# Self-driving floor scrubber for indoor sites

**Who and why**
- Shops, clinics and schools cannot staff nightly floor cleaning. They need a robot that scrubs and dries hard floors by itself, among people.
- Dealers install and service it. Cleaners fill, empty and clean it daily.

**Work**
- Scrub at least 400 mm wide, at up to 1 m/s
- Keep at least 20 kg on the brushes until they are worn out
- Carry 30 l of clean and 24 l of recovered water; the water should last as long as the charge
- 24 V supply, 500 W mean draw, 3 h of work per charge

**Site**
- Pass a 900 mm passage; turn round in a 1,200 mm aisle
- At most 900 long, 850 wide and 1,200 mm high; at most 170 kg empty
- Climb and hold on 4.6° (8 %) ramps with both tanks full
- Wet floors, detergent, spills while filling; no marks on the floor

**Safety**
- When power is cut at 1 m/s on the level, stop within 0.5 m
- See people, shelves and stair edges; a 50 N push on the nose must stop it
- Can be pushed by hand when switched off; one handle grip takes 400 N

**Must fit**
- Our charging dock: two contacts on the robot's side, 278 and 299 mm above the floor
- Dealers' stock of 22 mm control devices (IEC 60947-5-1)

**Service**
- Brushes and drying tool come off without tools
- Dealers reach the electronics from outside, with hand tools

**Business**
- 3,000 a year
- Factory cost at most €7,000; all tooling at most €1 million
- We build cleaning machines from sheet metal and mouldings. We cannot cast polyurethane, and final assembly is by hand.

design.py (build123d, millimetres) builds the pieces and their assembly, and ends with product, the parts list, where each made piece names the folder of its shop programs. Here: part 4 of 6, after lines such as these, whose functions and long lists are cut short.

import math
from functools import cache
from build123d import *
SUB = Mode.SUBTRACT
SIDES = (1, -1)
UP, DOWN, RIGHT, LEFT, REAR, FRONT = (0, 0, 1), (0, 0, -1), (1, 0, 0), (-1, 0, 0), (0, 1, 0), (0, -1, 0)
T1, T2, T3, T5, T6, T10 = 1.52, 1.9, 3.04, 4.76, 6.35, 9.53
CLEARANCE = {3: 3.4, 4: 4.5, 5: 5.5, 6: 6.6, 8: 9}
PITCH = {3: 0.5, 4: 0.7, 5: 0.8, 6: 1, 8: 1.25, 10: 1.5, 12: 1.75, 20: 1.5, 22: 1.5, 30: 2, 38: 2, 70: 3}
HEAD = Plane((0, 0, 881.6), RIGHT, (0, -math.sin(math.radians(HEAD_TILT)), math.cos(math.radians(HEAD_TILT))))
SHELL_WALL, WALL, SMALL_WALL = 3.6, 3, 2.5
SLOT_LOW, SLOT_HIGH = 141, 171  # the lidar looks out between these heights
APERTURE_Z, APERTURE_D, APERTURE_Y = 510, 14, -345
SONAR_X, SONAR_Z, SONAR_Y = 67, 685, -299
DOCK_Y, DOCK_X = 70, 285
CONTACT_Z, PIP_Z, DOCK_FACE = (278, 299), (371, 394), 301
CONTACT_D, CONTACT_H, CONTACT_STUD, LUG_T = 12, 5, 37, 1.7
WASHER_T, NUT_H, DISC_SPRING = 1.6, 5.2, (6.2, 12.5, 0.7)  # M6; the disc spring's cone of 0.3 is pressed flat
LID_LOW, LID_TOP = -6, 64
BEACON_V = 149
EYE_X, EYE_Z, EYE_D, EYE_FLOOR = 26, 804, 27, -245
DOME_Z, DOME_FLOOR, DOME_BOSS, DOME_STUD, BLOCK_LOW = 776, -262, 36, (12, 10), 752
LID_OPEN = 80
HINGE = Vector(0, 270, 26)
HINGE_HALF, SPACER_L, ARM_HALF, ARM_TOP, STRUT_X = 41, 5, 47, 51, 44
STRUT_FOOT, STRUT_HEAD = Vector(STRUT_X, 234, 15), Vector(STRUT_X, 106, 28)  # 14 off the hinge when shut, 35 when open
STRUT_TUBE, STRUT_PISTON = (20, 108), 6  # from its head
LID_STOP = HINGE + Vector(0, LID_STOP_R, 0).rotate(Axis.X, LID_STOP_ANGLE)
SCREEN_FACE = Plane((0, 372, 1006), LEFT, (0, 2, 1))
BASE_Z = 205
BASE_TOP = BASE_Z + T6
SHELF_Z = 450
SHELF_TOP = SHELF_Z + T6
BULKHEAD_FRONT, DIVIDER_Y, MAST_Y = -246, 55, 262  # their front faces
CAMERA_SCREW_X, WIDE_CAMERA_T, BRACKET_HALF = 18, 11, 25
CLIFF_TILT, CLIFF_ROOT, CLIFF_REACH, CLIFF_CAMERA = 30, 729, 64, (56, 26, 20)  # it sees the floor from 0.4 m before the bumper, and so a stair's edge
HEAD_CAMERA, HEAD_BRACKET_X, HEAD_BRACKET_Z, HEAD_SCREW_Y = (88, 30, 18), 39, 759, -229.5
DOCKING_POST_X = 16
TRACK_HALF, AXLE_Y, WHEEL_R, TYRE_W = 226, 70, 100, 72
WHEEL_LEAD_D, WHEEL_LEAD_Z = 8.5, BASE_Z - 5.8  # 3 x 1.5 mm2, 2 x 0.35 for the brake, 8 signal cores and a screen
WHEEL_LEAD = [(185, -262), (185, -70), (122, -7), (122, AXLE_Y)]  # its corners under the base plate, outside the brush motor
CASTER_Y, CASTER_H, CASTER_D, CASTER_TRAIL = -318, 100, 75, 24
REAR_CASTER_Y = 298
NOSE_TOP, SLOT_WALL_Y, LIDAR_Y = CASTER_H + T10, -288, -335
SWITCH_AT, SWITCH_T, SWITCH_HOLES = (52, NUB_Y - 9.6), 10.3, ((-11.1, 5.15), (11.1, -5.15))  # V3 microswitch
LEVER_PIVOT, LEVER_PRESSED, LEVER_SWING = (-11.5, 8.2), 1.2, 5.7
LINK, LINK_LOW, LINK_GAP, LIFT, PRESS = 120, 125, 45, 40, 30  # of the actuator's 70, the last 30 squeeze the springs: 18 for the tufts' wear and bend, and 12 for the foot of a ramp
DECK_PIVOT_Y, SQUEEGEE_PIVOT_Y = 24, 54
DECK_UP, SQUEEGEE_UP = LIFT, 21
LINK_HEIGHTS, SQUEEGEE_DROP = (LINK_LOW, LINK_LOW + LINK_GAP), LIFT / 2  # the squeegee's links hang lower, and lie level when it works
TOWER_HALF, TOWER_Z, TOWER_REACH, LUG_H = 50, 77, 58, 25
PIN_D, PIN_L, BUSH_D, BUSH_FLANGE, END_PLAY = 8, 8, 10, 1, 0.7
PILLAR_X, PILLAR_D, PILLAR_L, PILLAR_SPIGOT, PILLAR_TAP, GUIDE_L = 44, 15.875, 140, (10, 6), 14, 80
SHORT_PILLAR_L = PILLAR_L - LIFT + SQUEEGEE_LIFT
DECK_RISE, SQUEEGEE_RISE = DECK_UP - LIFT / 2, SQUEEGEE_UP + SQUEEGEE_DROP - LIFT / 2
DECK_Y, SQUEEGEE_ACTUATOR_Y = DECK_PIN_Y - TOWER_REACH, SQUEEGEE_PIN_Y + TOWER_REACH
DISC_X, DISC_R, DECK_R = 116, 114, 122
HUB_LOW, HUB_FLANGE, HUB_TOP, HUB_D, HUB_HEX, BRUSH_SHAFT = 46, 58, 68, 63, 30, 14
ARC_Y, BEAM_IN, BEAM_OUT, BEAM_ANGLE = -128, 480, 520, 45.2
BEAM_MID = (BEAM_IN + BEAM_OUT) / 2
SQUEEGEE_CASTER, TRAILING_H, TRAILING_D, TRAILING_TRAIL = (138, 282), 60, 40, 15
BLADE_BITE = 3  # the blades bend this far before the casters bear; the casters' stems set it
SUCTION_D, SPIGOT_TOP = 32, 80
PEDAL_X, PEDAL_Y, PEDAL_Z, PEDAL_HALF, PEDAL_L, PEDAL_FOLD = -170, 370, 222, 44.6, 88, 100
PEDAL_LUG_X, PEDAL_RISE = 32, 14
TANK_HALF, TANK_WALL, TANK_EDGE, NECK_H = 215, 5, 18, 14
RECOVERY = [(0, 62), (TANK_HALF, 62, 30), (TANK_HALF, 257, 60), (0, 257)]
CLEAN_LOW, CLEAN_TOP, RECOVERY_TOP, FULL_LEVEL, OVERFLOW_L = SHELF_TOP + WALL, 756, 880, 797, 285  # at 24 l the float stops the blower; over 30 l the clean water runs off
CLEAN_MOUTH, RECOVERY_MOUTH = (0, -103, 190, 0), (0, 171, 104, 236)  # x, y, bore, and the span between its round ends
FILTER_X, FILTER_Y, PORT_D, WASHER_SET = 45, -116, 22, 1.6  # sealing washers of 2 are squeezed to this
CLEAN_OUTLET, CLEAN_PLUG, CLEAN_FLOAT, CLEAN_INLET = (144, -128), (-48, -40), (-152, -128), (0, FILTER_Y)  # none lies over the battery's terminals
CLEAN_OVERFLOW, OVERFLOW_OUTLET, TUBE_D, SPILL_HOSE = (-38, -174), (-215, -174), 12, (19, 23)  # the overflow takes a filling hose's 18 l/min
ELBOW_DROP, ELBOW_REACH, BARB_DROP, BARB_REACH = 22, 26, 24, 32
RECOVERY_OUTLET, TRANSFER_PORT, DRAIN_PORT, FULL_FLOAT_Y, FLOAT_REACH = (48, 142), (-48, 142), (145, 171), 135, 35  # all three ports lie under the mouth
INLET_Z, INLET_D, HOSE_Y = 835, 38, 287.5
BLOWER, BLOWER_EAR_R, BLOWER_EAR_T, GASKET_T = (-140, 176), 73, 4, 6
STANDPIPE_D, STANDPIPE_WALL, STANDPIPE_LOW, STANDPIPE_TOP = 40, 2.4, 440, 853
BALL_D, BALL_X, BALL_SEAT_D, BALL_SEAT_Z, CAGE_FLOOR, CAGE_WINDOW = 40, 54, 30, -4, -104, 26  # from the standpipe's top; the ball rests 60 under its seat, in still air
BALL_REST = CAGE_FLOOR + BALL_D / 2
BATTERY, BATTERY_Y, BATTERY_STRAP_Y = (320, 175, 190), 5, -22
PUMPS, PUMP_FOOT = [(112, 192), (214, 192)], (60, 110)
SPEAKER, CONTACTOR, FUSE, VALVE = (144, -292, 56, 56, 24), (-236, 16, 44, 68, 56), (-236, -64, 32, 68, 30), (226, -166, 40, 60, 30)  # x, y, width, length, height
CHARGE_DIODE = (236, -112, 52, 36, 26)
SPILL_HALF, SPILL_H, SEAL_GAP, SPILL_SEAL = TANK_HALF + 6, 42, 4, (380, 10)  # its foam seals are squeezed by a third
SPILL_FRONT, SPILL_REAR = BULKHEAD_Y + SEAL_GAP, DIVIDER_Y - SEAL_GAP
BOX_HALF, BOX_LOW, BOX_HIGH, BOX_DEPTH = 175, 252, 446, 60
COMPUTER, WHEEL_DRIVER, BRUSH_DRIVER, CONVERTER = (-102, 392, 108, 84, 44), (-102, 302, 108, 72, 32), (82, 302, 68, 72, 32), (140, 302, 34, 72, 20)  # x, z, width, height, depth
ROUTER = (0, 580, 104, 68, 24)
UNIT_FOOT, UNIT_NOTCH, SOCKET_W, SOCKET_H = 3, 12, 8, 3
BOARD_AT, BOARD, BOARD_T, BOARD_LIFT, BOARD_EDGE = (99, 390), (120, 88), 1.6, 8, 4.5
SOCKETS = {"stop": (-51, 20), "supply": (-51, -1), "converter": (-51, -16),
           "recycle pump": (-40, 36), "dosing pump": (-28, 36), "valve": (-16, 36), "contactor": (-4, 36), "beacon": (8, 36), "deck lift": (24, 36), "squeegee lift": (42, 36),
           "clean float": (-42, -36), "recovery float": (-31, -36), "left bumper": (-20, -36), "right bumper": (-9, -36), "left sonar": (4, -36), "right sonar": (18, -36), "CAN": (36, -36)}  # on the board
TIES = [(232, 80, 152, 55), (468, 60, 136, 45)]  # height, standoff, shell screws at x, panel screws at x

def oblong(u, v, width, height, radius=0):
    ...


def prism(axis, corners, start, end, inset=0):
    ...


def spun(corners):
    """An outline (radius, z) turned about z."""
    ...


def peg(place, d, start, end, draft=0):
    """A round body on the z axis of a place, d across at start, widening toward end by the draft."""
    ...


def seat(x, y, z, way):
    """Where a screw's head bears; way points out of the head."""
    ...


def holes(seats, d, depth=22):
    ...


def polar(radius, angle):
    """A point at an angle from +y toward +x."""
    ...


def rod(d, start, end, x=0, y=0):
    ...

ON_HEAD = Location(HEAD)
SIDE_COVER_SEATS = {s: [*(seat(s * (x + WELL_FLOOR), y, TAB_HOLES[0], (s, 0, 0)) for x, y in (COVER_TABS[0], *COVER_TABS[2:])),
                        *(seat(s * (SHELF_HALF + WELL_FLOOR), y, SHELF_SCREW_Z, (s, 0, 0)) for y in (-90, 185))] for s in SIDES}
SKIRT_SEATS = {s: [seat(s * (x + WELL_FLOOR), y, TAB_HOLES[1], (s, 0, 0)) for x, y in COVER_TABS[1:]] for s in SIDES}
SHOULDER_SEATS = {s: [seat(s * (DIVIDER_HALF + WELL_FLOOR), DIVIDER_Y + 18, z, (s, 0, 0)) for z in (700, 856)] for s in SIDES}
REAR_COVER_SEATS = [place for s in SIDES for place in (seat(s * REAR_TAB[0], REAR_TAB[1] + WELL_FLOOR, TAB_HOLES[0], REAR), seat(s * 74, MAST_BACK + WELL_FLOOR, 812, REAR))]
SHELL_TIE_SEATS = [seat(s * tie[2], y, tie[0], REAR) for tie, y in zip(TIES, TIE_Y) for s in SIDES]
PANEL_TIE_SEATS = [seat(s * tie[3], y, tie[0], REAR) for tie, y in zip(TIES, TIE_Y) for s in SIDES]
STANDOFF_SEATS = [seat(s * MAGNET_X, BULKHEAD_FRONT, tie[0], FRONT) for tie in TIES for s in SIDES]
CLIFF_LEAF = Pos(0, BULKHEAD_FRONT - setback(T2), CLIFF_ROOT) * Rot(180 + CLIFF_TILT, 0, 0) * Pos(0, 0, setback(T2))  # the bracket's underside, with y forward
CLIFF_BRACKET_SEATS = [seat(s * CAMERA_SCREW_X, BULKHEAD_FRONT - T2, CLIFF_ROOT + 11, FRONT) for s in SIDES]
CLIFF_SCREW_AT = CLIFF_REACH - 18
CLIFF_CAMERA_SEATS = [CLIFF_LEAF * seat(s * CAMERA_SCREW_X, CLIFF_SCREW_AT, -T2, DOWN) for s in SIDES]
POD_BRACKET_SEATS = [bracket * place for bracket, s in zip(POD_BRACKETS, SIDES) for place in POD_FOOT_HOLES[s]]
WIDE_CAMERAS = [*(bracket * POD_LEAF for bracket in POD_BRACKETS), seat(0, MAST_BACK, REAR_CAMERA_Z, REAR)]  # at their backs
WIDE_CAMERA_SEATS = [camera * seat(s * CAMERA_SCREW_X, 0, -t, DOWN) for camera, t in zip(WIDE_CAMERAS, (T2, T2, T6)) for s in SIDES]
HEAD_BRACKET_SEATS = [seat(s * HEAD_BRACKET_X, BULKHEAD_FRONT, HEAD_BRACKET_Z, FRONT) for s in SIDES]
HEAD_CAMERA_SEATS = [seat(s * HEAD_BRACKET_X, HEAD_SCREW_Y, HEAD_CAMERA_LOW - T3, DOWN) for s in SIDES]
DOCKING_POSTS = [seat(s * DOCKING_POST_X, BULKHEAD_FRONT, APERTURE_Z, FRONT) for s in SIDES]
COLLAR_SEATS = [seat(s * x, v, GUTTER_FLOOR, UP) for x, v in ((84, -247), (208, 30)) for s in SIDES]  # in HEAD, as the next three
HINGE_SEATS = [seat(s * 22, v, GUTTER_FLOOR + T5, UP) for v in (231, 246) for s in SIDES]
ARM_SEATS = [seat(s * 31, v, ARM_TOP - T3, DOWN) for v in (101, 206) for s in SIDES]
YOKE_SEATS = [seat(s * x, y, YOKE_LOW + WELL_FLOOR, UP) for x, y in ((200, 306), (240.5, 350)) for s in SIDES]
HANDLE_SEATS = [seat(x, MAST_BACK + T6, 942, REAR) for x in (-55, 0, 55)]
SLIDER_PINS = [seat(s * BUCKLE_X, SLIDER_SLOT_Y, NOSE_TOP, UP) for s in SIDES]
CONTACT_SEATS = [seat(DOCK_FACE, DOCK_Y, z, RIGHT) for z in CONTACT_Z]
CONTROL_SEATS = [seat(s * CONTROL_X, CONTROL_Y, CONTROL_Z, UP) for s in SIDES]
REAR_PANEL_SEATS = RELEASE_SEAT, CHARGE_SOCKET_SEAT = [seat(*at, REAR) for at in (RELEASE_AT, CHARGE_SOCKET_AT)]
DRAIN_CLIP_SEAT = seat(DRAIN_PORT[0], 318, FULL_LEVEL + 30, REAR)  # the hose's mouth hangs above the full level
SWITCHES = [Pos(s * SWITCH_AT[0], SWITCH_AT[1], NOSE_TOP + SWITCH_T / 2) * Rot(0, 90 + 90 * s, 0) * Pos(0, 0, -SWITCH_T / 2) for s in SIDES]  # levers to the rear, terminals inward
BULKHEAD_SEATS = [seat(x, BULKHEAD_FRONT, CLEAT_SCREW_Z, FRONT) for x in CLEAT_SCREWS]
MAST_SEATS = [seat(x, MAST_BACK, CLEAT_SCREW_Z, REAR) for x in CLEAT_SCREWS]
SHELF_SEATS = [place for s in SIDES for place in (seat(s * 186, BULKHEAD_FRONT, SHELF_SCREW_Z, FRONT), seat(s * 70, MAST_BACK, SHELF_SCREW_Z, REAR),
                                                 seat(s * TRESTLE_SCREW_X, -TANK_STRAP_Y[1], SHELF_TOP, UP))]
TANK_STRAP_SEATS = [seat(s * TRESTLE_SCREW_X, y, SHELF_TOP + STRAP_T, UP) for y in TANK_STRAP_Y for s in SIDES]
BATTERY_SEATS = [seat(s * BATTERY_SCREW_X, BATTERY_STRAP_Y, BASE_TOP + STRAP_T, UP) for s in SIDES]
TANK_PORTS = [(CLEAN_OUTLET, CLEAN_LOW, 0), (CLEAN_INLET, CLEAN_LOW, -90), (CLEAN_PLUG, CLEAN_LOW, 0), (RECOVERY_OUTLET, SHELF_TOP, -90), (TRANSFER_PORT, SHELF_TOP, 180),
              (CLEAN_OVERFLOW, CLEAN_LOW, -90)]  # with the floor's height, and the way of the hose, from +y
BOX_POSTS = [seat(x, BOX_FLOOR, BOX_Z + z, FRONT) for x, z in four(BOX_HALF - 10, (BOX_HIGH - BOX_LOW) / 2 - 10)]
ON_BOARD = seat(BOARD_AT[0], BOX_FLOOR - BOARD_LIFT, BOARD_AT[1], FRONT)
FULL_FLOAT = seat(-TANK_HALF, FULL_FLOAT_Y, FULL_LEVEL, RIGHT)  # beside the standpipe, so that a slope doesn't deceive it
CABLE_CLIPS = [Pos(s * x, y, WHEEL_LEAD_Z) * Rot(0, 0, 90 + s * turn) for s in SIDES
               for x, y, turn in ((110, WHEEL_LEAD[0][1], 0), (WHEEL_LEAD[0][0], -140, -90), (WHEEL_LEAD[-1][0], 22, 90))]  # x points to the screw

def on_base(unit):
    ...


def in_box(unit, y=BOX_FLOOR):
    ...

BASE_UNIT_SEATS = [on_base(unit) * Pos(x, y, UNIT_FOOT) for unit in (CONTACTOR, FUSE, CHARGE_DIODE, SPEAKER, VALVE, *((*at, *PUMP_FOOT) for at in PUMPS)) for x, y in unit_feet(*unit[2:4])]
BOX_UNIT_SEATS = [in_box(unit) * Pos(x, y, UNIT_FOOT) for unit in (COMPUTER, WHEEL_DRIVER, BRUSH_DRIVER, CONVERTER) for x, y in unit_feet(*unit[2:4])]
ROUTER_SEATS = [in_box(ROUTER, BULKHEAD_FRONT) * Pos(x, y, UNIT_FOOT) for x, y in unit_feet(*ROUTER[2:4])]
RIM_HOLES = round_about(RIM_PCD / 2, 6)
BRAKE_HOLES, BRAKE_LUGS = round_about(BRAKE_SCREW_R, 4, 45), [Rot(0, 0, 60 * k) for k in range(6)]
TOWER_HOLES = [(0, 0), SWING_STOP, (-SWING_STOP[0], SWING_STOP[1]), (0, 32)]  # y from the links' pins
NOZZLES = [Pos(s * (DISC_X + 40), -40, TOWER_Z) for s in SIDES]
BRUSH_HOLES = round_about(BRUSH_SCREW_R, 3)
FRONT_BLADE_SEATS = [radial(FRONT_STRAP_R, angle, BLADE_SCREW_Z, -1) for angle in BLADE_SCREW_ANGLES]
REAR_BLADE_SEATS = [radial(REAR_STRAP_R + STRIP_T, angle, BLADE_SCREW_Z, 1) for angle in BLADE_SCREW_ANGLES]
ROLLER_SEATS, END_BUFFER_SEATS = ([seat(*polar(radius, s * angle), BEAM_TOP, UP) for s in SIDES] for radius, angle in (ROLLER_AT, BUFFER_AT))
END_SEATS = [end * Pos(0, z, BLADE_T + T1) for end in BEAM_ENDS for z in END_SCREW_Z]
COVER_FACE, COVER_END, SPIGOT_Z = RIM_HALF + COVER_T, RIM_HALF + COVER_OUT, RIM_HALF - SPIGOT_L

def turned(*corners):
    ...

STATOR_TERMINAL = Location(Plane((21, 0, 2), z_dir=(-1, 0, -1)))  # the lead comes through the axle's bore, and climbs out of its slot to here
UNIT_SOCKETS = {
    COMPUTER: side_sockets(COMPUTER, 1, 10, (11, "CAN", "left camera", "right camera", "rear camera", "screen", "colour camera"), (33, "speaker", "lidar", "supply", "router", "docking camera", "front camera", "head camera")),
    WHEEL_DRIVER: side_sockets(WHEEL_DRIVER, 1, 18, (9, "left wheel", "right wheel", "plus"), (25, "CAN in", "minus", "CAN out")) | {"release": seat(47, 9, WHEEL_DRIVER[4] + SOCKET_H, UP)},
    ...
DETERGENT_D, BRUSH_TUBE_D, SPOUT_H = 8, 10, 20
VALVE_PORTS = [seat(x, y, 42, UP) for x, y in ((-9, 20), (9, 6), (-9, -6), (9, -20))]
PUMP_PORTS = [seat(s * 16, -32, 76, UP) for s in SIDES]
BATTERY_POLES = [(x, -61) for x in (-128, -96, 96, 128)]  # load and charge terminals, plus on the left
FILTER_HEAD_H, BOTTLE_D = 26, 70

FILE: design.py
def make_filter_head():
    """Water enters from below, goes inward through the left cartridge and then through the right one, and leaves at the front."""
    level, link, first, second = 7, -19, 15.5, 22.5  # the risers come up between cartridge and bottle
    with BuildPart() as head:
        add(prism("z", oblong(0, 0, 2 * FILTER_X + 80, 80, 39), 0, FILTER_HEAD_H))
        add([rod(PORT_D, 0, 12), *(rod(BOTTLE_D, 14, FILTER_HEAD_H, s * FILTER_X) for s in SIDES)], mode=SUB)
        add([rod(PORT_D, 14, 22, s * FILTER_X) for s in SIDES])
        add([peg(seat(0, 0, level, LEFT), 7, 0, first + 3), rod(5, level, 14, -first)], mode=SUB)
        add([rod(10, 3, 22, s * FILTER_X) for s in SIDES], mode=SUB)
        add([peg(seat(-FILTER_X, 0, level, FRONT), 6, 0, 4 - link), peg(seat(0, link, level, RIGHT), 7, -FILTER_X - 4, second + 3), rod(5, level, 14, second, link)], mode=SUB)
        add(peg(seat(FILTER_X, 0, level, FRONT), 7, 0, 41), mode=SUB)
    return head.part


def make_filter_bottle():
    with BuildPart() as bottle:
        add(spun([(BOTTLE_D / 2, 0), (BOTTLE_D / 2, 12), (38, 12), (38, 22), (35, 22), (33, 148, 10), (0, 148), (0, 145), (30, 145, 7), (32, 0)]))
        add([Rot(0, 0, 45 * k) * prism("y", [(33.5, 22), (38, 22), (35, 132, 2), (32, 132)], -1.5, 1.5) for k in range(8)])
    return bottle.part


def float_switch(reach):
    """It goes through a wall at z = 0, and switches at that reach."""
    return turned((0, -16), (6, -16), (6, -8), (17, -8), (17, -WASHER_SET), (PORT_D / 2, -WASHER_SET), (PORT_D / 2, 13), (4, 13), (4, reach - 13), (9, reach - 13, 2), (9, reach + 13, 2), (4, reach + 13),
                  (4, reach + 23), (0, reach + 23))


@cache
def grommet(way, t):
    """It lines an opening in a wall from z = 0 down to -t."""
    corners = oblong(0, 0, *way)
    with BuildPart() as lining:
        add([prism("z", corners, 0, -t), prism("z", corners, 0, 1.5, -2), prism("z", corners, -t, -t - 1.5, -2)])
        add(prism("z", corners, 2, -t - 2, 1.5), mode=SUB)
    return lining.part


def make_ring_terminal():
    """6 mm2, M6; the wire leaves along x."""
    barrel = seat(10, 0, 2.75, RIGHT)
    with BuildPart() as lug:
        add([prism("z", [(-5, -5, 4.9), (7, -5), (11, -2), (11, 2), (7, 5), (-5, 5, 4.9)], 0, LUG_T), peg(barrel, 5.5, 0, 8)])
        add([rod(6.4, 0, LUG_T), peg(barrel, 3.8, 1.5, 8)], mode=SUB)
    return lug.part


def make_drain_clip():
    with BuildPart() as clip:
        add([peg(seat(0, 0, 19, REAR), 34, -8, 8), prism("z", oblong(0, 0, 20, 16, 2), 0, 5)])
        add([peg(seat(0, 0, 19, REAR), 28, -8, 8), prism("z", oblong(0, 0, 24, 20), 19, 40), rod(CLEARANCE[5], 0, 6), rod(10.5, 2, 9)], mode=SUB)
    return clip.part


def make_lidar():
    head_low, head_top = SLOT_LOW + 2, SLOT_HIGH + 1
    with BuildPart() as lidar:
        add([prism("z", oblong(0, 0, 60, 58, 16), head_top, BASE_Z), prism("z", oblong(0, 0, 50, 46, 10), head_low, head_top)])
        add([peg(seat(s * 9, -23, 162, FRONT), 11, 0, -2.5) for s in SIDES] + [rod(4, BASE_Z - 8, BASE_Z, s * 20) for s in SIDES], mode=SUB)
    return lidar.part


def make_lidar_lenses():
    return turned((0, -2.5), (4, -2.5), (4, -0.5, 1.5), (0, -0.3))


def make_microswitch():
    with BuildPart() as switch:
        add([prism("z", oblong(0, 0, 27.8, 15.9, 1), 0, SWITCH_T), *(prism("z", oblong(*LEVER_PIVOT, 3, 2), z, z + 2.4) for z in (0, SWITCH_T - 2.4))])
        add([prism("z", oblong(*tab), 2.75, 7.55) for tab in ((-9, -11.5, 0.5, 9), (17.4, 4.5, 9, 0.5), (17.4, -1.5, 9, 0.5))])
        add([rod(1.6, 1, SWITCH_T - 1, *LEVER_PIVOT), *(rod(3.1, 0, SWITCH_T, x, y) for x, y in SWITCH_HOLES)], mode=SUB)
    return switch.part


def make_switch_lever():
    with BuildPart() as lever:
        add([rod(1.4, 1.1, SWITCH_T - 1.1, *LEVER_PIVOT), Pos(*LEVER_PIVOT) * Rot(0, 0, LEVER_PRESSED) * prism("z", oblong(13, 0.65, 26, 0.5), 2.95, 7.35)])
    return lever.part


def make_front_camera():
    """Time of flight; it hangs under its bracket, which lies on z = 0, and looks along y."""
    width, depth, height = CLIFF_CAMERA
    with BuildPart() as camera:
        add(prism("y", oblong(0, height / 2, width, height, 3), CLIFF_REACH - depth, CLIFF_REACH))
        add([peg(seat(0, CLIFF_REACH, height / 2, REAR), 12, 0, -1), *(rod(3, 0, 6, s * CAMERA_SCREW_X, CLIFF_SCREW_AT) for s in SIDES)], mode=SUB)
    return camera.part


HEAD_CAMERA_FACE = EYE_FLOOR + SMALL_WALL + 0.5
HEAD_CAMERA_THREADS = [seat(s * HEAD_BRACKET_X, -HEAD_CAMERA[1] / 2, HEAD_CAMERA_FACE - HEAD_SCREW_Y, FRONT) for s in SIDES]


def make_head_camera():
    """A stereo pair; its face lies on z = 0."""
    width, height, depth = HEAD_CAMERA
    r = EYE_D / 2 - 0.5
    with BuildPart() as camera:
        add([prism("z", oblong(0, 0, width, height, 2), -depth, 0), *(Pos(s * EYE_X, 0) * spun([(0, 0), (r, 0), (r, 4.5, 0.5), (r - 1.5, 4.5), (r - 1.5, 4), (0, 4)]) for s in SIDES)])
        add(holes(HEAD_CAMERA_THREADS, 3, 8), mode=SUB)
    return camera.part


def make_dome_camera():
    d, length = DOME_STUD
    return turned((0, -length), (d / 2, -length), (d / 2, 0), (19, 0), (19, 12, 2), (15.5, 12), (15.5, 9), (0, 9))


def make_docking_camera():
    """Its flange lies on two standoffs; its lens stands free in the front shell's hole."""
    with BuildPart() as camera:
        add([prism("z", oblong(0, 0, 2 * DOCKING_POST_X + 10, 22, 5), 0, UNIT_FOOT), spun([(0, 0), (10, 0), (10, 26), (APERTURE_D / 2 - 1, 26), (APERTURE_D / 2 - 1, 43, 1), (0, 43)])])
        add([rod(CLEARANCE[4], 0, UNIT_FOOT, s * DOCKING_POST_X) for s in SIDES], mode=SUB)
    return camera.part


def make_camera_dome():
    return turned((0, 9), (15.4, 9), (15.4, 28, 15), (0, 28))


def make_wide_camera():
    """Its back lies on z = 0."""
    with BuildPart() as camera:
        add(prism("z", oblong(0, 0, 72, 21, 4), 0, WIDE_CAMERA_T))
        add([rod(8, WIDE_CAMERA_T - 1, WIDE_CAMERA_T, x) for x in (-20, 0, 20)] + [rod(3, 0, 6, s * CAMERA_SCREW_X) for s in SIDES], mode=SUB)
    return camera.part


def make_sonar():
    with BuildPart() as sonar:
        add([prism("z", oblong(0, 0, 17, 21, 2), -14, 0), prism("z", oblong(0, 0, 10.6, 14.6, 1), 0, WALL)])
    return sonar.part


def make_screen():
    with BuildPart() as screen:
        add([prism("z", oblong(0, 0, 160, 94, 6), 0, 5), prism("z", oblong(0, 0, 120, 16, 2), -8, 0)])
        add(prism("z", oblong(0, 0, 146, 82, 1), 4.5, 5), mode=SUB)
    return screen.part


def make_key_switch():
    with BuildPart() as switch:
        add([spun([(0, -40), (11, -40), (11, 0), (14.5, 0), (14, 9, 1.5), (0, 9)]), prism("x", oblong(0, 20, 20, 24, 5), -1.5, 1.5)])
    return switch.part


def make_release_switch():
    with BuildPart() as switch:
        add([spun([(0, -40), (11, -40), (11, 0), (15, 0), (14.5, 9, 1.5), (0, 9)]), prism("x", oblong(0, 16, 26, 18, 5), -3.5, 3.5)])
    return switch.part


def make_strut_tube():
    """From its eye along z."""
    start, end = STRUT_TUBE
    with BuildPart() as tube:
        add([prism("x", [(-7, -7, 5.5), (7, -7, 5.5), (4, start), (-4, start)], -2.5, 2.5), rod(15, start, end)])
        add([peg(seat(0, 0, 0, RIGHT), PIN_D + 0.1, -3, 3), rod(12, start + 2, end - 8), rod(6.1, end - 8, end)], mode=SUB)
    return tube.part


def about_hinge(point, angle):
    return HINGE + (point - HINGE).rotate(Axis.X, -angle)


STRUT_SHUT, STRUT_OPEN = ((about_hinge(STRUT_HEAD, angle) - STRUT_FOOT).length for angle in (0, LID_OPEN))


def make_strut_rod():
    """Drawn in the tube's axes; its piston has 3 to spare when the lid is open."""
    piston = STRUT_TUBE[1] - 11 - (STRUT_OPEN - STRUT_SHUT)
    with BuildPart() as ram:
        add([prism("x", [(-4, STRUT_SHUT - 14), (4, STRUT_SHUT - 14), (7, STRUT_SHUT + 7, 5.5), (-7, STRUT_SHUT + 7, 5.5)], -2.5, 2.5), rod(6, piston, STRUT_SHUT - 13), rod(11.9, piston - STRUT_PISTON, piston)])
        add(peg(seat(0, 0, STRUT_SHUT, RIGHT), PIN_D + 0.1, -3, 3), mode=SUB)
    return ram.part


# ---------------------------------------------------------------- Where the moving groups stand

WHEELS = [Location(Plane((s * TRACK_HALF, AXLE_Y, WHEEL_R), UP, (s, 0, 0))) for s in SIDES]
WHEEL_FACES = [wheel * Rot(turn, 0, 0) for wheel in WHEELS for turn in (0, 180)]  # outer and inner
CASTER, REAR_CASTER = Pos(0, CASTER_Y), Pos(0, REAR_CASTER_Y)
LIFTS = [(Location((0, DECK_PIVOT_Y, 0), (0, 0, 180)), DECK_RISE), (Pos(0, SQUEEGEE_PIVOT_Y, -SQUEEGEE_DROP), SQUEEGEE_RISE)]
LINKS = [lift * Pos(0, 0, z) * Rot(math.degrees(math.asin(rise / LINK)), 0, 0) for lift, rise in LIFTS for z in LINK_HEIGHTS]
LINK_PINS = [link * seat(s * TOWER_HALF, y, 0, (s, 0, 0)) for link in LINKS for y in (0, LINK) for s in SIDES]
TOWERS = [lift * Pos(0, math.sqrt(LINK**2 - rise**2), rise + LIFT / 2) for lift, rise in LIFTS]
TOWER_LUGS = [tower * Pos(0, TOWER_REACH, TOWER_Z + T6) for tower in TOWERS]
SADDLES = [Pos(0, y, BASE_TOP + length) for y, length in ((DECK_Y, PILLAR_L), (SQUEEGEE_ACTUATOR_Y, SHORT_PILLAR_L))]
GUIDES = [saddle * Pos(s * PILLAR_X, 0) for saddle in SADDLES for s in SIDES]
TOP_EYES = [saddle * Pos(0, 0, -LUG_H) for saddle in SADDLES]
LOW_EYES = [Pos((lug * Pos(0, 0, LUG_H)).position) for lug in TOWER_LUGS]
ACTUATORS = [eye * Rot(0, 0, turn) for eye, turn in zip(TOP_EYES, (180, 0))]  # their motors lie toward the battery
EYE_PINS = [eye * seat(10, 0, 0, RIGHT) for eye in TOP_EYES + LOW_EYES]
DECK = Pos(0, DECK_Y, DECK_UP)
DISCS = [DECK * Pos(s * DISC_X, 0) for s in SIDES]
SQUEEGEE = Pos(0, ARC_Y, SQUEEGEE_UP)
SWING_PINS = [TOWERS[1] * seat(x, y, TOWER_Z, DOWN) for x, y in TOWER_HOLES[:3]]
TRAILING_CASTERS = [Pos(s * SQUEEGEE_CASTER[0], SQUEEGEE_CASTER[1], SQUEEGEE_UP + BLADE_BITE) for s in SIDES]
PEDAL_PINS = [seat(PEDAL_X + s * (PEDAL_LUG_X + T6 / 2), PEDAL_Y, PEDAL_Z, (s, 0, 0)) for s in SIDES]

LID_PINS = [ON_HEAD * seat(s * HINGE_HALF, HINGE.Y, HINGE.Z, (s, 0, 0)) for s in SIDES]
STOP_PINS = [ON_HEAD * seat(s * HINGE_HALF, LID_STOP.Y, LID_STOP.Z, (s, 0, 0)) for s in SIDES]
STRUT_PINS = [ON_HEAD * seat(HINGE_HALF, STRUT_FOOT.Y, STRUT_FOOT.Z, RIGHT), ON_HEAD * seat(ARM_HALF, STRUT_HEAD.Y, STRUT_HEAD.Z, LEFT)]
STRUT = ON_HEAD * Location(Plane(STRUT_HEAD, RIGHT, STRUT_FOOT - STRUT_HEAD))
BEACON = ON_HEAD * Pos(0, BEACON_V, LID_TOP)
TANK_ELBOWS = [Pos(*at, z) * Rot(0, 0, -way) for at, z, way in TANK_PORTS]
FILTER_HEAD = Pos(*CLEAN_INLET, CLEAN_LOW + TANK_WALL)
BOTTLES = [FILTER_HEAD * Pos(s * FILTER_X, 0, 14) for s in SIDES]
FLOATS = [seat(*CLEAN_FLOAT, CLEAN_LOW, UP), FULL_FLOAT]
FOAM_SET = (GASKET_T - SEAL_GAP) / 2
TRAY_SEALS = [Location(Plane((0, y, SHELF_TOP + SPILL_H - SPILL_SEAL[1] / 2), RIGHT, way)) for y, way in ((SPILL_FRONT, FRONT), (SPILL_REAR, REAR))]
TERMINAL_COVERS = [Pos((a[0] + b[0]) / 2, BATTERY_Y + a[1], BASE_TOP + BATTERY[2]) for a, b in (BATTERY_POLES[:2], BATTERY_POLES[2:])]
DRAIN_ELBOW, INLET = Pos(*DRAIN_PORT, SHELF_TOP), seat(0, RECOVERY[-1][1], INLET_Z, FRONT)
TANK_NUTS = [place * Pos(0, 0, TANK_WALL) for place in (TANK_ELBOWS[2], FLOATS[0], TANK_ELBOWS[4], FLOATS[1])]  # filters and overflow pipe are the nuts of the other elbows
TANK_MOUTH, CLEAN_TANK_MOUTH = Pos(*RECOVERY_MOUTH[:2], RECOVERY_TOP + NECK_H), Pos(*CLEAN_MOUTH[:2], CLEAN_TOP + NECK_H)
FLOAT_BALL = Pos(BLOWER[0] + BALL_X, BLOWER[1], STANDPIPE_TOP + BALL_REST)
DOCKING_CAMERA, COLOUR_CAMERA_SEAT = seat(0, BULKHEAD_FRONT - BOX_DEPTH, APERTURE_Z, FRONT), seat(0, DOME_FLOOR, DOME_Z, FRONT)
HEAD_CAMERA_SEAT, MAGNETS = seat(0, HEAD_CAMERA_FACE, EYE_Z, FRONT), [place * Pos(0, 0, TIES[k // 2][1]) for k, place in enumerate(STANDOFF_SEATS)]


def behind(place, depth):
    """The far side of what a screw passes through, facing away."""
    return place * Pos(0, 0, -depth) * Rot(180, 0, 0)


def on(place, seats):
    return [place * each for each in seats]


HUB_SEATS = [face * Pos(x, y, COVER_FACE) for face in WHEEL_FACES for x, y in RIM_HOLES]
BRUSH_SEATS = [disc * Pos(x, y, HUB_FLANGE) for disc in DISCS for x, y in BRUSH_HOLES]
BRAKE_SEATS = [wheel * Pos(x, y, 8) for wheel in WHEELS for x, y in BRAKE_HOLES]
DOCKING_SEATS = [place * Pos(0, 0, BOX_DEPTH + UNIT_FOOT) for place in DOCKING_POSTS]
BOX_COVER_SEATS = [place * Pos(0, 0, BOX_DEPTH + T2) for place in BOX_POSTS]
CONTACT_WASHERS, CONTROL_NUTS = [behind(place, DOCK_FACE - DOCK_X + SHELL_WALL) for place in CONTACT_SEATS], [behind(place, WALL) for place in CONTROL_SEATS]
CONTACT_NUTS = [place * Pos(0, 0, WASHER_T + DISC_SPRING[2]) for place in CONTACT_WASHERS]
CONTACT_LUGS = [place * Pos(0, 0, NUT_H) * Rot(0, 0, 180) for place in CONTACT_NUTS]  # each is locked between two brass nuts, with no plastic in the joint
LUG_NUTS = [place * Pos(0, 0, LUG_T + DISC_SPRING[2]) for place in CONTACT_LUGS]
HINGE_NUTS = [*(behind(place, T5) for place in LID_PINS + STOP_PINS + STRUT_PINS[:1]), behind(STRUT_PINS[1], T3)]
FASTENERS = {
    "Frame screw": MAST_SEATS + SHELF_SEATS[1::3] + SHELF_SEATS[2::3] + TANK_STRAP_SEATS + HANDLE_SEATS + on(ON_HEAD, HINGE_SEATS),
    "Short frame screw": BULKHEAD_SEATS + SHELF_SEATS[::3] + BATTERY_SEATS,
    "Cover screw": [place for s in SIDES for place in SKIRT_SEATS[s] + SIDE_COVER_SEATS[s] + SHOULDER_SEATS[s]] + REAR_COVER_SEATS + YOKE_SEATS + on(ON_HEAD, COLLAR_SEATS),
    "Unit screw": BASE_UNIT_SEATS + BOX_UNIT_SEATS + ROUTER_SEATS + BOX_COVER_SEATS + CLIFF_BRACKET_SEATS + POD_BRACKET_SEATS + DOCKING_SEATS,
    "Camera screw": WIDE_CAMERA_SEATS[:4] + CLIFF_CAMERA_SEATS,
    "Long camera screw": WIDE_CAMERA_SEATS[4:] + HEAD_BRACKET_SEATS + HEAD_CAMERA_SEATS,
    "Shell screw": SHELL_TIE_SEATS + PANEL_TIE_SEATS + on(ON_HEAD, ARM_SEATS),
    "Pivot screw": LINK_PINS + SWING_PINS + SLIDER_PINS,
    "Short pivot screw": on(SQUEEGEE, ROLLER_SEATS) + STRUT_PINS,
    "End screw": on(SQUEEGEE, END_SEATS),
    "Hinge screw": PEDAL_PINS + LID_PINS + STOP_PINS,
    "Hub screw": HUB_SEATS,
    "Brush screw": BRUSH_SEATS,
    "Blade screw": on(SQUEEGEE, FRONT_BLADE_SEATS + REAR_BLADE_SEATS),
    "Bush": LINK_PINS + SWING_PINS[:1],
    "Nut": HINGE_NUTS,
    "Contact nut": CONTACT_NUTS + LUG_NUTS,
}


# ---------------------------------------------------------------- Words for the product's lists

GRAPHITE, BLUE, BLACK, POWDER = "#3b3c3e plastic", "#3f8fdc paint", "#1c1c1e plastic", "#242426 paint"


def xyz(v):
    return [round(c, 4) for c in v]


def way_of(place):
    return xyz(place.z_axis.direction)


def numbered(name, first, last=None):
    return [f"{name}-{k}" for k in (range(first, last + 1) if last else range(1, first + 1))]


def at_seats(name, seats):
    return [f"{name}-{FASTENERS[name].index(place) + 1}" for place in seats]


def made(material, finish, *names):
    return {name: {"folder": name.lower().replace(" ", "_"), "material": material, "finish": finish} for name in names}


def standard(what, *names, finish="blackened steel"):
    return {name: {"bought": what, "finish": finish} for name in names}


def screws(size, *names, wet=False):
    return standard(f"ISO7380 {size}, {'A2 stainless, ' if wet else ''}nylon patch", *names, finish="stainless steel" if wet else "blackened steel")


def bought(what, material, finish, grams, *threads):
    return {"bought": what, "material": material, "finish": finish, "grams": grams, **({"threads": list(threads)} if threads else {})}


def thread(male, d, start, end, x=0, y=0, place=Pos()):
    return {"male": male, "d": d, "pitch": PITCH[d], "from": xyz((place * Pos(x, y, start)).position), "to": xyz((place * Pos(x, y, end)).position)}


def hinge(name, on_body, at, axis, **more):
    """The joint and the body that it moves share a name."""
    return {"name": name, "type": "hinge", "on": on_body, "moves": name, "at": xyz(at), "axis": xyz(axis), **more}


def slide(name, on_body, at, axis, **more):
    return {**hinge(name, on_body, at, axis, **more), "type": "slide"}


def put(copies, way=UP, travel=60):
    return {"put": [copies] if isinstance(copies, str) else copies, "from": xyz(way), "travel": travel}


def led(copy, *path):
    return {"put": [copy], "path": [xyz(move) for move in path]}


def through_mouth(copy, first, level=None):
    """Something inside a tank: after its first move it goes level until it is under the mouth, and up."""
    return led(copy, first, *([level] if level else []), (0, 0, 440))


def driven(name, seats, travel=25):
    """Steps for the fasteners at these seats, one for each way that they come from."""
    ways = {}
    for copy, place in zip(at_seats(name, seats), seats):
        ways.setdefault(tuple(way_of(place)), []).append(copy)
    return [put(copies, way, travel) for way, copies in ways.items()]


def built(name, first, steps, way=UP, travel=60):
    """A group that is built aside on its first piece, and then put in."""
    return [{"group": name, "steps": [{"put": [first]}, *steps]}, put(f"@{name}", way, travel)]


def carried_in(name, first, steps, *path):
    return [built(name, first, steps)[0], led(f"@{name}", *path)]


def wheel_steps(n, side):
    out, back = way_of(WHEELS[n - 1]), xyz(-WHEELS[n - 1].z_axis.direction)
    outer, inner = 2 * n - 1, 2 * n
    cover = {k: [put([f"Wheel bearing inner ring-{k}", f"Wheel bearing outer ring-{k}"], way, 25), put(f"Cover seal-{k}", way, 20)] for k, way in ((outer, back), (inner, out))}
    steps = [put(f"Axle key-{n}", DOWN, 10),
             *built(f"{side} stator", f"Wheel stator-{n}", [put([f"Brake magnet-{n}", f"Brake disc-{n}"], back, 40), put(numbered("Brake screw", 4 * n - 3, 4 * n), out, 25)], out, 80),
             put(f"Wave washer-{n}", out, 20), *built(f"{side} rim", f"Rim-{n}", [put(f"Tyre-{n}", out, 80), put(f"Wheel rotor-{n}", out)], out, 80),
             *built(f"{side} inner cover", f"Hub cover-{inner}", cover[inner], back, 70), put(f"Circlip-{n}", back, 45), put(f"Wheel seal-{n}", back, 45),
             *built(f"{side} outer cover", f"Hub cover-{outer}", [*cover[outer], put(f"Hub cap-{n}", out, 15), put(f"Encoder ring-{n}", back, 15)], out, 40),
             *driven("Hub screw", HUB_SEATS[12 * n - 12:12 * n])]
    return [*built(f"{side} wheel", f"Axle-{n}", steps, out, 140), put(f"Axle nut-{n}", back, 20), put(f"Axle plug-{n}", back, 15)]


def link_steps(k):
    pins = LINK_PINS[4 * k - 4:4 * k]
    bushes = [put(at_seats("Bush", pins[s::2]), -pins[s].z_axis.direction, 10) for s in (0, 1)]
    return [*built(f"link {k}", f"Lift link-{k}", bushes, DOWN, 120), *driven("Pivot screw", pins[:2])]


def actuator_steps(n, name, *on_guides):
    top = [put(f"Actuator lug-{n + 2}", DOWN, 10), put([f"Actuator case-{n}", f"Actuator rod-{n}"], DOWN, 30), put(f"Clevis pin-{n}", RIGHT, 25), put(f"E-clip-{n}", FRONT, 12)]
    return [*driven("Pivot screw", [place for k in (2 * n - 2, 2 * n - 1) for place in LINK_PINS[4 * k + 2:4 * k + 4]]), *built(f"{name} actuator", f"Saddle-{n}", top, UP, 240),
            put(f"Clevis pin-{n + 2}", RIGHT, 70), put(f"E-clip-{n + 2}", FRONT, 12), *(put(numbered(piece, 2), UP, 10) for piece in on_guides),
            put(numbered("Guide screw", 2 * n - 1, 2 * n), UP, 100)]


def lift_bodies(n, name, carried):
    return {**{f"{name} {level} link": [f"Lift link-{k}", *numbered("Bush", 4 * k - 3, 4 * k)] for level, k in (("lower", 2 * n - 1), ("upper", 2 * n))},
            name: [f"Lift tower-{n}", f"Actuator lug-{n}", *(f"Pivot screw-{8 * n - k}" for k in (0, 1, 4, 5)), *carried],
            f"{name} saddle": [f"Saddle-{n}", f"Actuator lug-{n + 2}"],
            f"{name} actuator": [f"Actuator case-{n}", f"Clevis pin-{n}", f"E-clip-{n}"],
            f"{name} lift": [f"Actuator rod-{n}", f"Clevis pin-{n + 2}", f"E-clip-{n + 2}"]}


def lift_joints(n, name, parked, lift, press, after, give):
    lower, upper = LINKS[2 * n - 2:2 * n]
    return [hinge(f"{name} lower link", "frame", lower.position, RIGHT), hinge(f"{name} upper link", "frame", upper.position, RIGHT),
            hinge(name, f"{name} lower link", (lower * Pos(0, LINK)).position, RIGHT),
            slide(f"{name} saddle", "frame", SADDLES[n - 1].position, UP, range=[0, give], after={f"{name} lift": after}),
            hinge(f"{name} actuator", f"{name} saddle", TOP_EYES[n - 1].position, RIGHT),
            slide(f"{name} lift", f"{name} actuator", LOW_EYES[n - 1].position, DOWN, range=[parked - lift, parked + press])]  # on the floor, the last of it lifts the saddle instead


def saddle_rest(n, name, post):
    return {"joint": f"{name} saddle", "between": [f"Saddle-{n}", f"{post}-2"], "toward": -1}


def camera_steps(name, camera, bracket, screw, seats, way):
    """A camera is screwed to its bracket aside, and both are put in together."""
    return built(name, camera, [put(bracket, way_of(seats[0]), 20), *driven(screw, seats)], way, 70)


def lift_loops(n, name):
    return [{"between": [f"{name} upper link", name], "at": xyz((LINKS[2 * n - 1] * Pos(0, LINK)).position), "axis": RIGHT},
            {"between": [f"{name} lift", name], "at": xyz(LOW_EYES[n - 1].position), "axis": RIGHT}]


BOTH = ((1, "right"), (2, "left"))
FRAME_BELOW = [*numbered("Cover tab", 8), *numbered("Rear cover tab", 2), *numbered("Wheel rail", 2), *numbered("Link hanger", 2), "Slot wall-1", "Caster post-1"]
FRAME_ABOVE = [*numbered("Cleat", 2), *numbered("Trestle", 2), *numbered("Pillar", 2), *numbered("Short pillar", 2), *numbered("Pedal lug", 2), *numbered("Battery stop", 2)]
STRAPS = ["Battery strap-1", "Clean tank strap-1", "Recovery tank strap-1"]

# ---------------------------------------------------------------- Cables and hoses

BEND_SHARE = 3.8  # bends have this many diameters' radius
RED, DARK, GREY, YELLOW, TUBE, HOSE = "red plastic", "black rubber", "grey plastic", "yellow plastic", "white plastic", "#2a2a2c rubber"


def sockets_at(place, unit):
    return {name: place * socket for name, socket in UNIT_SOCKETS[unit].items()}


AT_COMPUTER, AT_WHEEL_DRIVER, AT_BRUSH_DRIVER, AT_CONVERTER = (sockets_at(in_box(unit), unit) for unit in (COMPUTER, WHEEL_DRIVER, BRUSH_DRIVER, CONVERTER))
AT_FUSE, AT_CONTACTOR, AT_DIODE, AT_SPEAKER, AT_VALVE = (sockets_at(on_base(unit), unit) for unit in (FUSE, CONTACTOR, CHARGE_DIODE, SPEAKER, VALVE))
AT_LUGS, AT_SWITCHES = [lug * seat(18, 0, 2.75, RIGHT) for lug in CONTACT_LUGS], [switch * seat(21.9, -1.5, SWITCH_T / 2, RIGHT) for switch in SWITCHES]
AT_ROUTER = sockets_at(in_box(ROUTER, BULKHEAD_FRONT), ROUTER)
AT_BOARD = {name: ON_BOARD * Pos(*at, BOARD_T) for name, at in SOCKETS.items()}
AT_TANKS = [elbow * seat(0, ELBOW_REACH, -ELBOW_DROP, REAR) for elbow in TANK_ELBOWS[:5]]
AT_OVERFLOW = TANK_ELBOWS[5] * seat(0, BARB_REACH, -BARB_DROP, REAR)
AT_PUMPS = [on(on_base(at), [*PUMP_PORTS, seat(0, 42, 28, REAR)]) for at in PUMPS]
AT_VALVE_PORTS = on(on_base(VALVE), VALVE_PORTS)
AT_CLIPS = [seat(*clip.position, (-s, 0, 0)) for clip, s in zip(CABLE_CLIPS[::3], SIDES)]
AT_KEY = [CONTROL_SEATS[1] * seat(11, 0, z, RIGHT) for z in (-33, -25)]
AT_RELEASE, AT_SOCKET = [RELEASE_SEAT * seat(0, 11, z, REAR) for z in (-37, -31)], [CHARGE_SOCKET_SEAT * seat(0, 4 * s, -24, DOWN) for s in SIDES]


def pole(k, way, aside=0):
    """A face of one of the battery's terminals."""
    x, y = BATTERY_POLES[k]
    return seat(x + 10 * way[0] + aside, BATTERY_Y + y + 11 * way[1], BASE_TOP + BATTERY[2] + 8, way)


def arriving(end):
    return [(end.position, -end.z_axis.direction)]


def run(d, start, end, out, *corners):
    """Points and directions from one terminal to another. out, and the last of the corners, are how far it runs straight on from each."""
    *corners, back = corners or [None]
    line = [start.position, (start * Pos(0, 0, out)).position, *map(Vector, corners), *([(end * Pos(0, 0, back)).position] if back else []), end.position]
    points = [(line[0], start.z_axis.direction)]
    for before, corner, after in zip(line, line[1:], line[2:]):
        u, v = (corner - before).normalized(), (after - corner).normalized()
        radius, angle = BEND_SHARE * d, u.get_angle(v)
        inward, steps = (v - u * u.dot(v)).normalized(), math.ceil(angle / 40)
        begin = corner - u * radius * math.tan(math.radians(angle) / 2)
        for k in range(steps + 1):
            sin, cos = polar(1, angle * k / steps)
            points.append((begin + (u * sin + inward * (1 - cos)) * radius, u * cos + inward * sin))
    points += arriving(end)
    inner = [point for point, following in zip(points[1:], points[2:]) if min((point[0] - other).length for other in (line[0], following[0])) > 1]
    return [points[0], *inner, points[-1]]


def laid(d, finish, *stretches):
    """Each stretch is a body and the points on it; the cable flexes between them."""
    return {"d": d, "finish": finish, "through": [[body, xyz(at), xyz(way)] for body, points in stretches for at, way in points]}


def cable(d, finish, *course, then=None):
    return laid(d, finish, ("frame", run(d, *course)), *([then] if then else []))


def wheel_lead(n, s, *course):
    """From the driver to the first clip, on under the base plate, and through the axle to the stator."""
    corners = [(s * x, y, WHEEL_LEAD_Z) for x, y in WHEEL_LEAD[1:]] + [(s * WHEEL_LEAD[-1][0], AXLE_Y, WHEEL_R)]
    onward = run(WHEEL_LEAD_D, AT_CLIPS[n] * Rot(180, 0, 0), WHEELS[n] * STATOR_TERMINAL, WHEEL_LEAD[0][0] - abs(AT_CLIPS[n].position.X), *corners, 21 * math.sqrt(2))
    return laid(WHEEL_LEAD_D, DARK, ("frame", run(WHEEL_LEAD_D, *course) + onward[1:]))


def to_brush_motor(n, s):
    """The span before it rises by half the stroke, so it is as long with the deck down as up."""
    top = DISCS[n] * seat(0, 0, TOWER_Z + 165, UP)
    return "deck", run(5.5, Location(Plane(top.position + (-16 * s, -16, 33), z_dir=(s, 1, 0))), top, math.hypot(16, 16))


AT_NOZZLES = [DECK * place * Pos(0, 0, SPOUT_H) for place in NOZZLES]
AT_ACTUATORS = [place * seat(-22, -38, -30, LEFT) for place in ACTUATORS]
ALONG_HINGE = [ON_HEAD * seat(8 * s, HINGE.Y, HINGE.Z, (s, 0, 0)) for s in SIDES]  # the beacon's lead twists between these
TO_BEACON = "lid", run(3, ALONG_HINGE[0], BEACON * seat(0, 0, -11, DOWN), 23, HEAD.from_local_coords((31, 180, 32)), 21)


CABLES = [
    # Power
    cable(7, RED, pole(0, LEFT), AT_FUSE["battery"], 33, (-171, -88, 377), (-236, -88, 313), 44),  # battery to fuse
    cable(7, RED, AT_FUSE["contactor"], AT_CONTACTOR["fuse"], 62, 36),  # fuse to contactor
    cable(6.5, RED, AT_CONTACTOR["wheel driver"], AT_WHEEL_DRIVER["plus"], 28, (-164, -48, 298), (-164, -84, 298), (-49, -201, 298), (-5, -201, 342), (-5, -257, 342), 12),  # contactor to wheel driver
    cable(6.5, RED, AT_CONTACTOR["brush driver"], AT_BRUSH_DRIVER["plus"], 12, (-236, 16, 306), (-180, -40, 306), (-180, -100, 306), (-47, -233, 306),
          (-23, -233, 329), 44),  # contactor to brush driver
    cable(6.5, DARK, AT_WHEEL_DRIVER["minus"], pole(3, FRONT, 3.5), 56, (11, -228, 341), (131.5, -108, 341), 41),  # wheel driver's return
    cable(6.5, DARK, AT_BRUSH_DRIVER["minus"], pole(3, RIGHT), 16, (9, -273, 328), (9, -241, 356), (9, -218, 356), (123, -104, 356), (166, -104, 356), 30),  # brush driver's return
    cable(5.5, RED, AT_LUGS[1], AT_DIODE["contact"], 156, 23),  # charging, contact to diode
    cable(5.5, RED, AT_DIODE["battery"], pole(1, RIGHT), 24, (204, -86, 264), (103, -86, 264), (-42, -86, 409), 24),  # charging, diode to battery
    cable(5.5, DARK, AT_LUGS[0], pole(2, FRONT, 3.5), 67, (190, -95, 278), (160, -95, 308), (99.5, -95, 308), 28),  # charging, minus
    cable(5.5, RED, AT_SOCKET[0], AT_DIODE["socket"], 22, (254, 230, 326), 86),  # charging, socket to diode
    cable(5.5, DARK, AT_SOCKET[1], pole(2, FRONT, -3.5), 22, (246, 238, 334), (246, -89, 334), (92.5, -89, 334), 25),  # charging, socket's minus
    cable(3, RED, AT_FUSE["release"], AT_RELEASE[0], 27, (-190, 281, 226), (-190, 287, 300), (-196, 281, 560), 158),  # fuse to brake release
    cable(3, RED, AT_RELEASE[1], AT_WHEEL_DRIVER["release"], 150, (-202, 287, 562), (-202, 287, 284), (-182, 267, 284), (-182, -85, 284), (-24, -218, 284), (-24, -296, 284), 13),  # brake release to wheel driver
    cable(3.5, RED, AT_FUSE["controls"], AT_KEY[0], 28, (-190, -82, 272), (-190, 282, 272), (-114, 282, 272), (-114, 282, 937), (-41, 282, 937), (-41, 314, 936), 3),  # fuse to key
    cable(4, DARK, AT_CONVERTER["computer"], AT_COMPUTER["supply"], 19, (140, -290, 381), 50),  # 12 V to the computer
    cable(3, DARK, AT_CONVERTER["router"], AT_ROUTER["supply"], 14, (-36, -285, 302), (-36, -285, 595), 78),  # 12 V to the router
    cable(3, DARK, AT_CONVERTER["lidar"], seat(12, LIDAR_Y + 29, 188, REAR), 12, (12, -283, 276), 37),  # 24 V to the lidar
    cable(3, DARK, AT_CONVERTER["screen"], Location(SCREEN_FACE) * seat(-20, 0, -8, DOWN), 15, (4, -286, 289), (4, -231, 289), (4, -231, 434), (117, 275, 434), (117, 275, 931), (20, 281, 931),
          (20, 332, 931), 37),  # 12 V to the screen
    cable(3.5, RED, AT_KEY[1], AT_BOARD["supply"] * Pos(0, -2), 6, (-43, 321, 931), (-43, 278, 931), (-110, 278, 931), (-110, 278, 460), (-110, 246, 425), (18, 246, 418), (18, -58, 418), (18, -282, 387),
          24),  # key to board
    cable(3.5, DARK, AT_BOARD["supply"] * Pos(0, 2), pole(3, FRONT, -4), 16, (4, -274, 391), (4, -229, 391), (60, -229, 444), (60, -180, 444), (110, -130, 409.35), 40),  # board's return
    cable(4, DARK, AT_BOARD["converter"], AT_CONVERTER["supply"], 34, (48, -291, 328), 20),  # board to converter
    # Motors
    cable(5.5, DARK, AT_BRUSH_DRIVER["left brush"], Location(Plane((-40, -228, 280), z_dir=(1, -1, 0))), 32, (13, -207, 301), (13, -207, 349), (-24, -245, 349), 23,
          then=to_brush_motor(1, -1)),  # left brush
    cable(5.5, DARK, AT_BRUSH_DRIVER["right brush"], Location(Plane((40, -228, 280), z_dir=(-1, -1, 0))), 25, (20, -195, 315), (20, -195, 363), (20, -245, 363), 26,
          then=to_brush_motor(0, 1)),  # right brush
    wheel_lead(1, -1, AT_WHEEL_DRIVER["left wheel"], AT_CLIPS[1], 34, (-11, -277, 228), 62),  # left wheel
    wheel_lead(0, 1, AT_WHEEL_DRIVER["right wheel"], AT_CLIPS[0], 53, (8, -267, 254), (8, -258, 199), 59),  # right wheel
    cable(2, DARK, WHEELS[1] * seat(0, 20, 0, DOWN), WHEELS[1] * seat(0, 29.5, -8, FRONT), 8),  # left brake, on from the stator
    cable(2, DARK, WHEELS[0] * seat(0, 20, 0, DOWN), WHEELS[0] * seat(0, 29.5, -8, FRONT), 8),  # right brake, on from the stator
    cable(5.5, DARK, AT_BRUSH_DRIVER["blower"], seat(BLOWER[0] + 42, BLOWER[1], SHELF_Z - 110, RIGHT), 24, (1, -257, 307), (-170, -85, 307), (-170, 100, 307),
          (-138, 100, 340), (-74, 100, 340), 24),  # blower
    cable(4.5, DARK, AT_BOARD["deck lift"], seat(92, -114, 316, RIGHT), 24, (30, -281, 426), (30, -230, 373), (30, -230, 326), (125, -150, 326), 33,
          then=("deck actuator", arriving(AT_ACTUATORS[0]))),  # deck actuator
    cable(4.5, DARK, AT_BOARD["squeegee lift"], seat(-56, 150, 306, FRONT), 32, (-8, -289, 426), (-8, -214, 349), (-44, -214, 313), (-177, -82, 313), (-177, 112, 313),
          38, then=("squeegee actuator", arriving(AT_ACTUATORS[1]))),  # squeegee actuator
    # Outputs and switches
    cable(5, YELLOW, AT_BOARD["stop"], CONTROL_SEATS[0] * seat(-11, 0, -33, LEFT), 22, (11, -279, 395), (11, -101, 425), (11, 185, 425), (121, 185, 423), (121, 279, 423), (121, 279, 935),
          (40, 279, 935), (40, 318, 935), 10),  # stop button
    cable(3.5, DARK, AT_BOARD["recycle pump"], AT_PUMPS[0][2], 16, (22, -273, 426), (22, -246, 398), (43, -226, 398), (43, -226, 422), (43, -210, 438), (56, -190, 438), (56, 78, 438),
          (112, 134, 438), (112, 274, 438), 40),  # recycle pump
    cable(3.5, DARK, AT_BOARD["dosing pump"], AT_PUMPS[1][2], 23, (22, -281, 391), (22, -66, 427), (174, -66, 424), (174, 251, 424), 17),  # dosing pump
    cable(3, DARK, AT_BOARD["valve"], AT_VALVE["lead"], 20, (83, -278, 394), (43, -278, 394), (27, -278, 378), (27, -237, 378), (179, -237, 225), 24),  # valve
    cable(3, DARK, AT_BOARD["contactor"], AT_CONTACTOR["coil"], 16, (95, -274, 382), (47, -274, 382), (-13, -274, 322), (-13, -245, 294), (-236, -20, 294), 12),  # contactor's coil
    cable(3, DARK, AT_BOARD["beacon"], ALONG_HINGE[1], 8, (107, -290, 402), (18, -290, 402), (18, -233, 402), (62, -233, 446), (120, -175, 446), (120, 256, 446), (111, 272, 446),
          (111, 272, 903), (111, 256, 919), (-31, 256, 919), (-31, 184, 919), (-31, 184, 968), 23, then=TO_BEACON),  # beacon
    cable(4, GREY, AT_BOARD["clean float"], FLOATS[0] * seat(0, 0, -16, DOWN), 24, (33, -282, 330), (13, -282, 350), (13, -262, 370), (13, -212, 370), (-68, -212, 370), 73),  # clean tank's float
    cable(4, GREY, AT_BOARD["recovery float"], FLOATS[1] * seat(0, 0, -16, DOWN), 57, (17, -229, 379), (-218, -229, 379), (-243, -190, 379), (-243, -190, 476), (-243, 135, 476), 16),  # recovery tank's float
    cable(4, GREY, AT_BOARD["left bumper"], AT_SWITCHES[1], 25, (47, -282, 354), (31, -266, 354), (-21, -266, 354), (-21, -266, 126), (-14, -303, 126), 18),  # left bumper switch
    cable(4, GREY, AT_BOARD["right bumper"], AT_SWITCHES[0], 16, (90, -295, 374), (36, -295, 374), (36, -295, 306), (36, -270, 282), (36, -270, 167), (21, -266, 126), (14, -303, 126), 18),  # right bumper switch
    # Sensors and data
    cable(3, YELLOW, AT_BRUSH_DRIVER["CAN out"], AT_WHEEL_DRIVER["CAN in"], 45, 29),  # CAN, on to the wheel driver

    cable(3, YELLOW, AT_WHEEL_DRIVER["CAN out"], AT_COMPUTER["CAN"], 16, (-29, -259, 330), 16),  # CAN, on to the computer
    cable(3, YELLOW, AT_BOARD["CAN"], AT_BRUSH_DRIVER["CAN in"], 31, (45, -288, 354), (29, -273, 354), 16),  # CAN, board to brush driver
    cable(3.5, GREY, AT_COMPUTER["colour camera"], COLOUR_CAMERA_SEAT * seat(0, 0, -DOME_STUD[1], DOWN), 15, (-39, -275, 494), (-39, -275, 764), (-30, -237, 776), 15),  # colour camera
    cable(4.5, GREY, AT_COMPUTER["screen"], Location(SCREEN_FACE) * seat(-28, 0, -8, DOWN), 8, (-13, -235, 401), (32, -235, 445), (32, 65, 445), (101, 133, 445), (101, 261, 445),
          (101, 261, 927), (69, 293, 927), (28, 293, 927), (28, 333, 927), (28, 333, 999), 8),  # screen
    cable(3.5, GREY, AT_COMPUTER["rear camera"], WIDE_CAMERAS[2] * seat(0, 0, 0, DOWN), 29, (-16, -222, 391), (-16, -185, 412), (-16, -150, 412), (40, -110, 410), (108, -90, 433),
          (108, 261, 428), (108, 261, 860), (108, 252, 884), 16),  # rear camera
    cable(3.5, GREY, AT_COMPUTER["right camera"], WIDE_CAMERAS[0] * seat(0, 0, 0, DOWN), 66, (21, -231, 396), (218, -231, 396), (241, -190, 396), (241, -190, 477), (232, -100, 477), (232, 42, 477),
          (227, 34, 818), 47),  # right camera
    cable(3.5, GREY, AT_COMPUTER["left camera"], WIDE_CAMERAS[1] * seat(0, 0, 0, DOWN), 21, (-24, -234, 384), (-218, -234, 384), (-237, -196, 384), (-237, -196, 468), (-233, 45, 468),
          (-227, 45, 765), 50),  # left camera
    cable(3.5, GREY, AT_COMPUTER["head camera"], HEAD_CAMERA_SEAT * seat(20, -HEAD_CAMERA[1] / 2, -6, FRONT), 76, (31, -274, 747), (31, -248, 747), 4),  # head camera
    cable(3.5, GREY, AT_COMPUTER["front camera"], CLIFF_LEAF * seat(0, CLIFF_REACH - CLIFF_CAMERA[1], CLIFF_CAMERA[2] / 2, FRONT), 14, (-31, -269, 706), 17),  # front camera
    cable(3.5, GREY, AT_COMPUTER["docking camera"], DOCKING_CAMERA * seat(0, 0, 0, DOWN), 45, 25),  # docking camera
    cable(4, GREY, AT_COMPUTER["router"], AT_ROUTER["computer"], 50, (5, -281, 474), (5, -256, 497), (-75, -256, 497), 20),  # router
    cable(4.5, GREY, AT_COMPUTER["lidar"], seat(0, LIDAR_Y + 29, 188, REAR), 45, (0, -281, 269), (0, -264, 253), 42),  # lidar
    cable(4, GREY, AT_COMPUTER["speaker"], AT_SPEAKER["lead"], 40, (-6, -281, 247), (-6, -250, 223), (70, -250, 223), 16),  # speaker
    cable(3, GREY, AT_BOARD["left sonar"], seat(-SONAR_X, SONAR_Y + WALL + 14, SONAR_Z, REAR), 27, (9, -285, 360), (9, -278, 683), 13),  # left sonar
    cable(3, GREY, AT_BOARD["right sonar"], seat(SONAR_X, SONAR_Y + WALL + 14, SONAR_Z, REAR), 24, (117, -294, 366), (42, -294, 438), (42, -253, 478), (67, -253, 502), 29),  # right sonar
    # Water
    cable(37, HOSE, seat(0, HOSE_Y, INLET_Z - 44, DOWN), seat(36, HOSE_Y, 368, UP), 57, (-146, HOSE_Y, 574), 71,
          then=("squeegee swing", arriving(SQUEEGEE * seat(0, BEAM_MID, SPIGOT_TOP, UP)))),  # suction hose, 765 long; its wave in the mast's channel is the slack for the squeegee's lift and swing
    cable(27, HOSE, seat(DRAIN_PORT[0], DRAIN_PORT[1] + 36, SHELF_TOP - 26, REAR), DRAIN_CLIP_SEAT * seat(0, 30, 19, REAR), 141, 193),  # drain hose
    laid(TUBE_D, TUBE, ("frame", [(AT_TANKS[2].position, REAR), *arriving(AT_TANKS[4])])),  # clean tank's plug to the recovery tank
    cable(TUBE_D, TUBE, AT_TANKS[3], AT_PUMPS[0][1], 46, (-24, 142, 334), 47),  # recovery tank to recycle pump
    cable(TUBE_D, TUBE, AT_PUMPS[0][0], AT_TANKS[1], 56, (71, 104, 343), (15, 104, 343), (-83, 104, 437), 57),  # recycle pump to the filters
    cable(TUBE_D, TUBE, AT_TANKS[0], AT_PUMPS[1][1], 218, (144, 160, 395), 52),  # clean tank to dosing pump
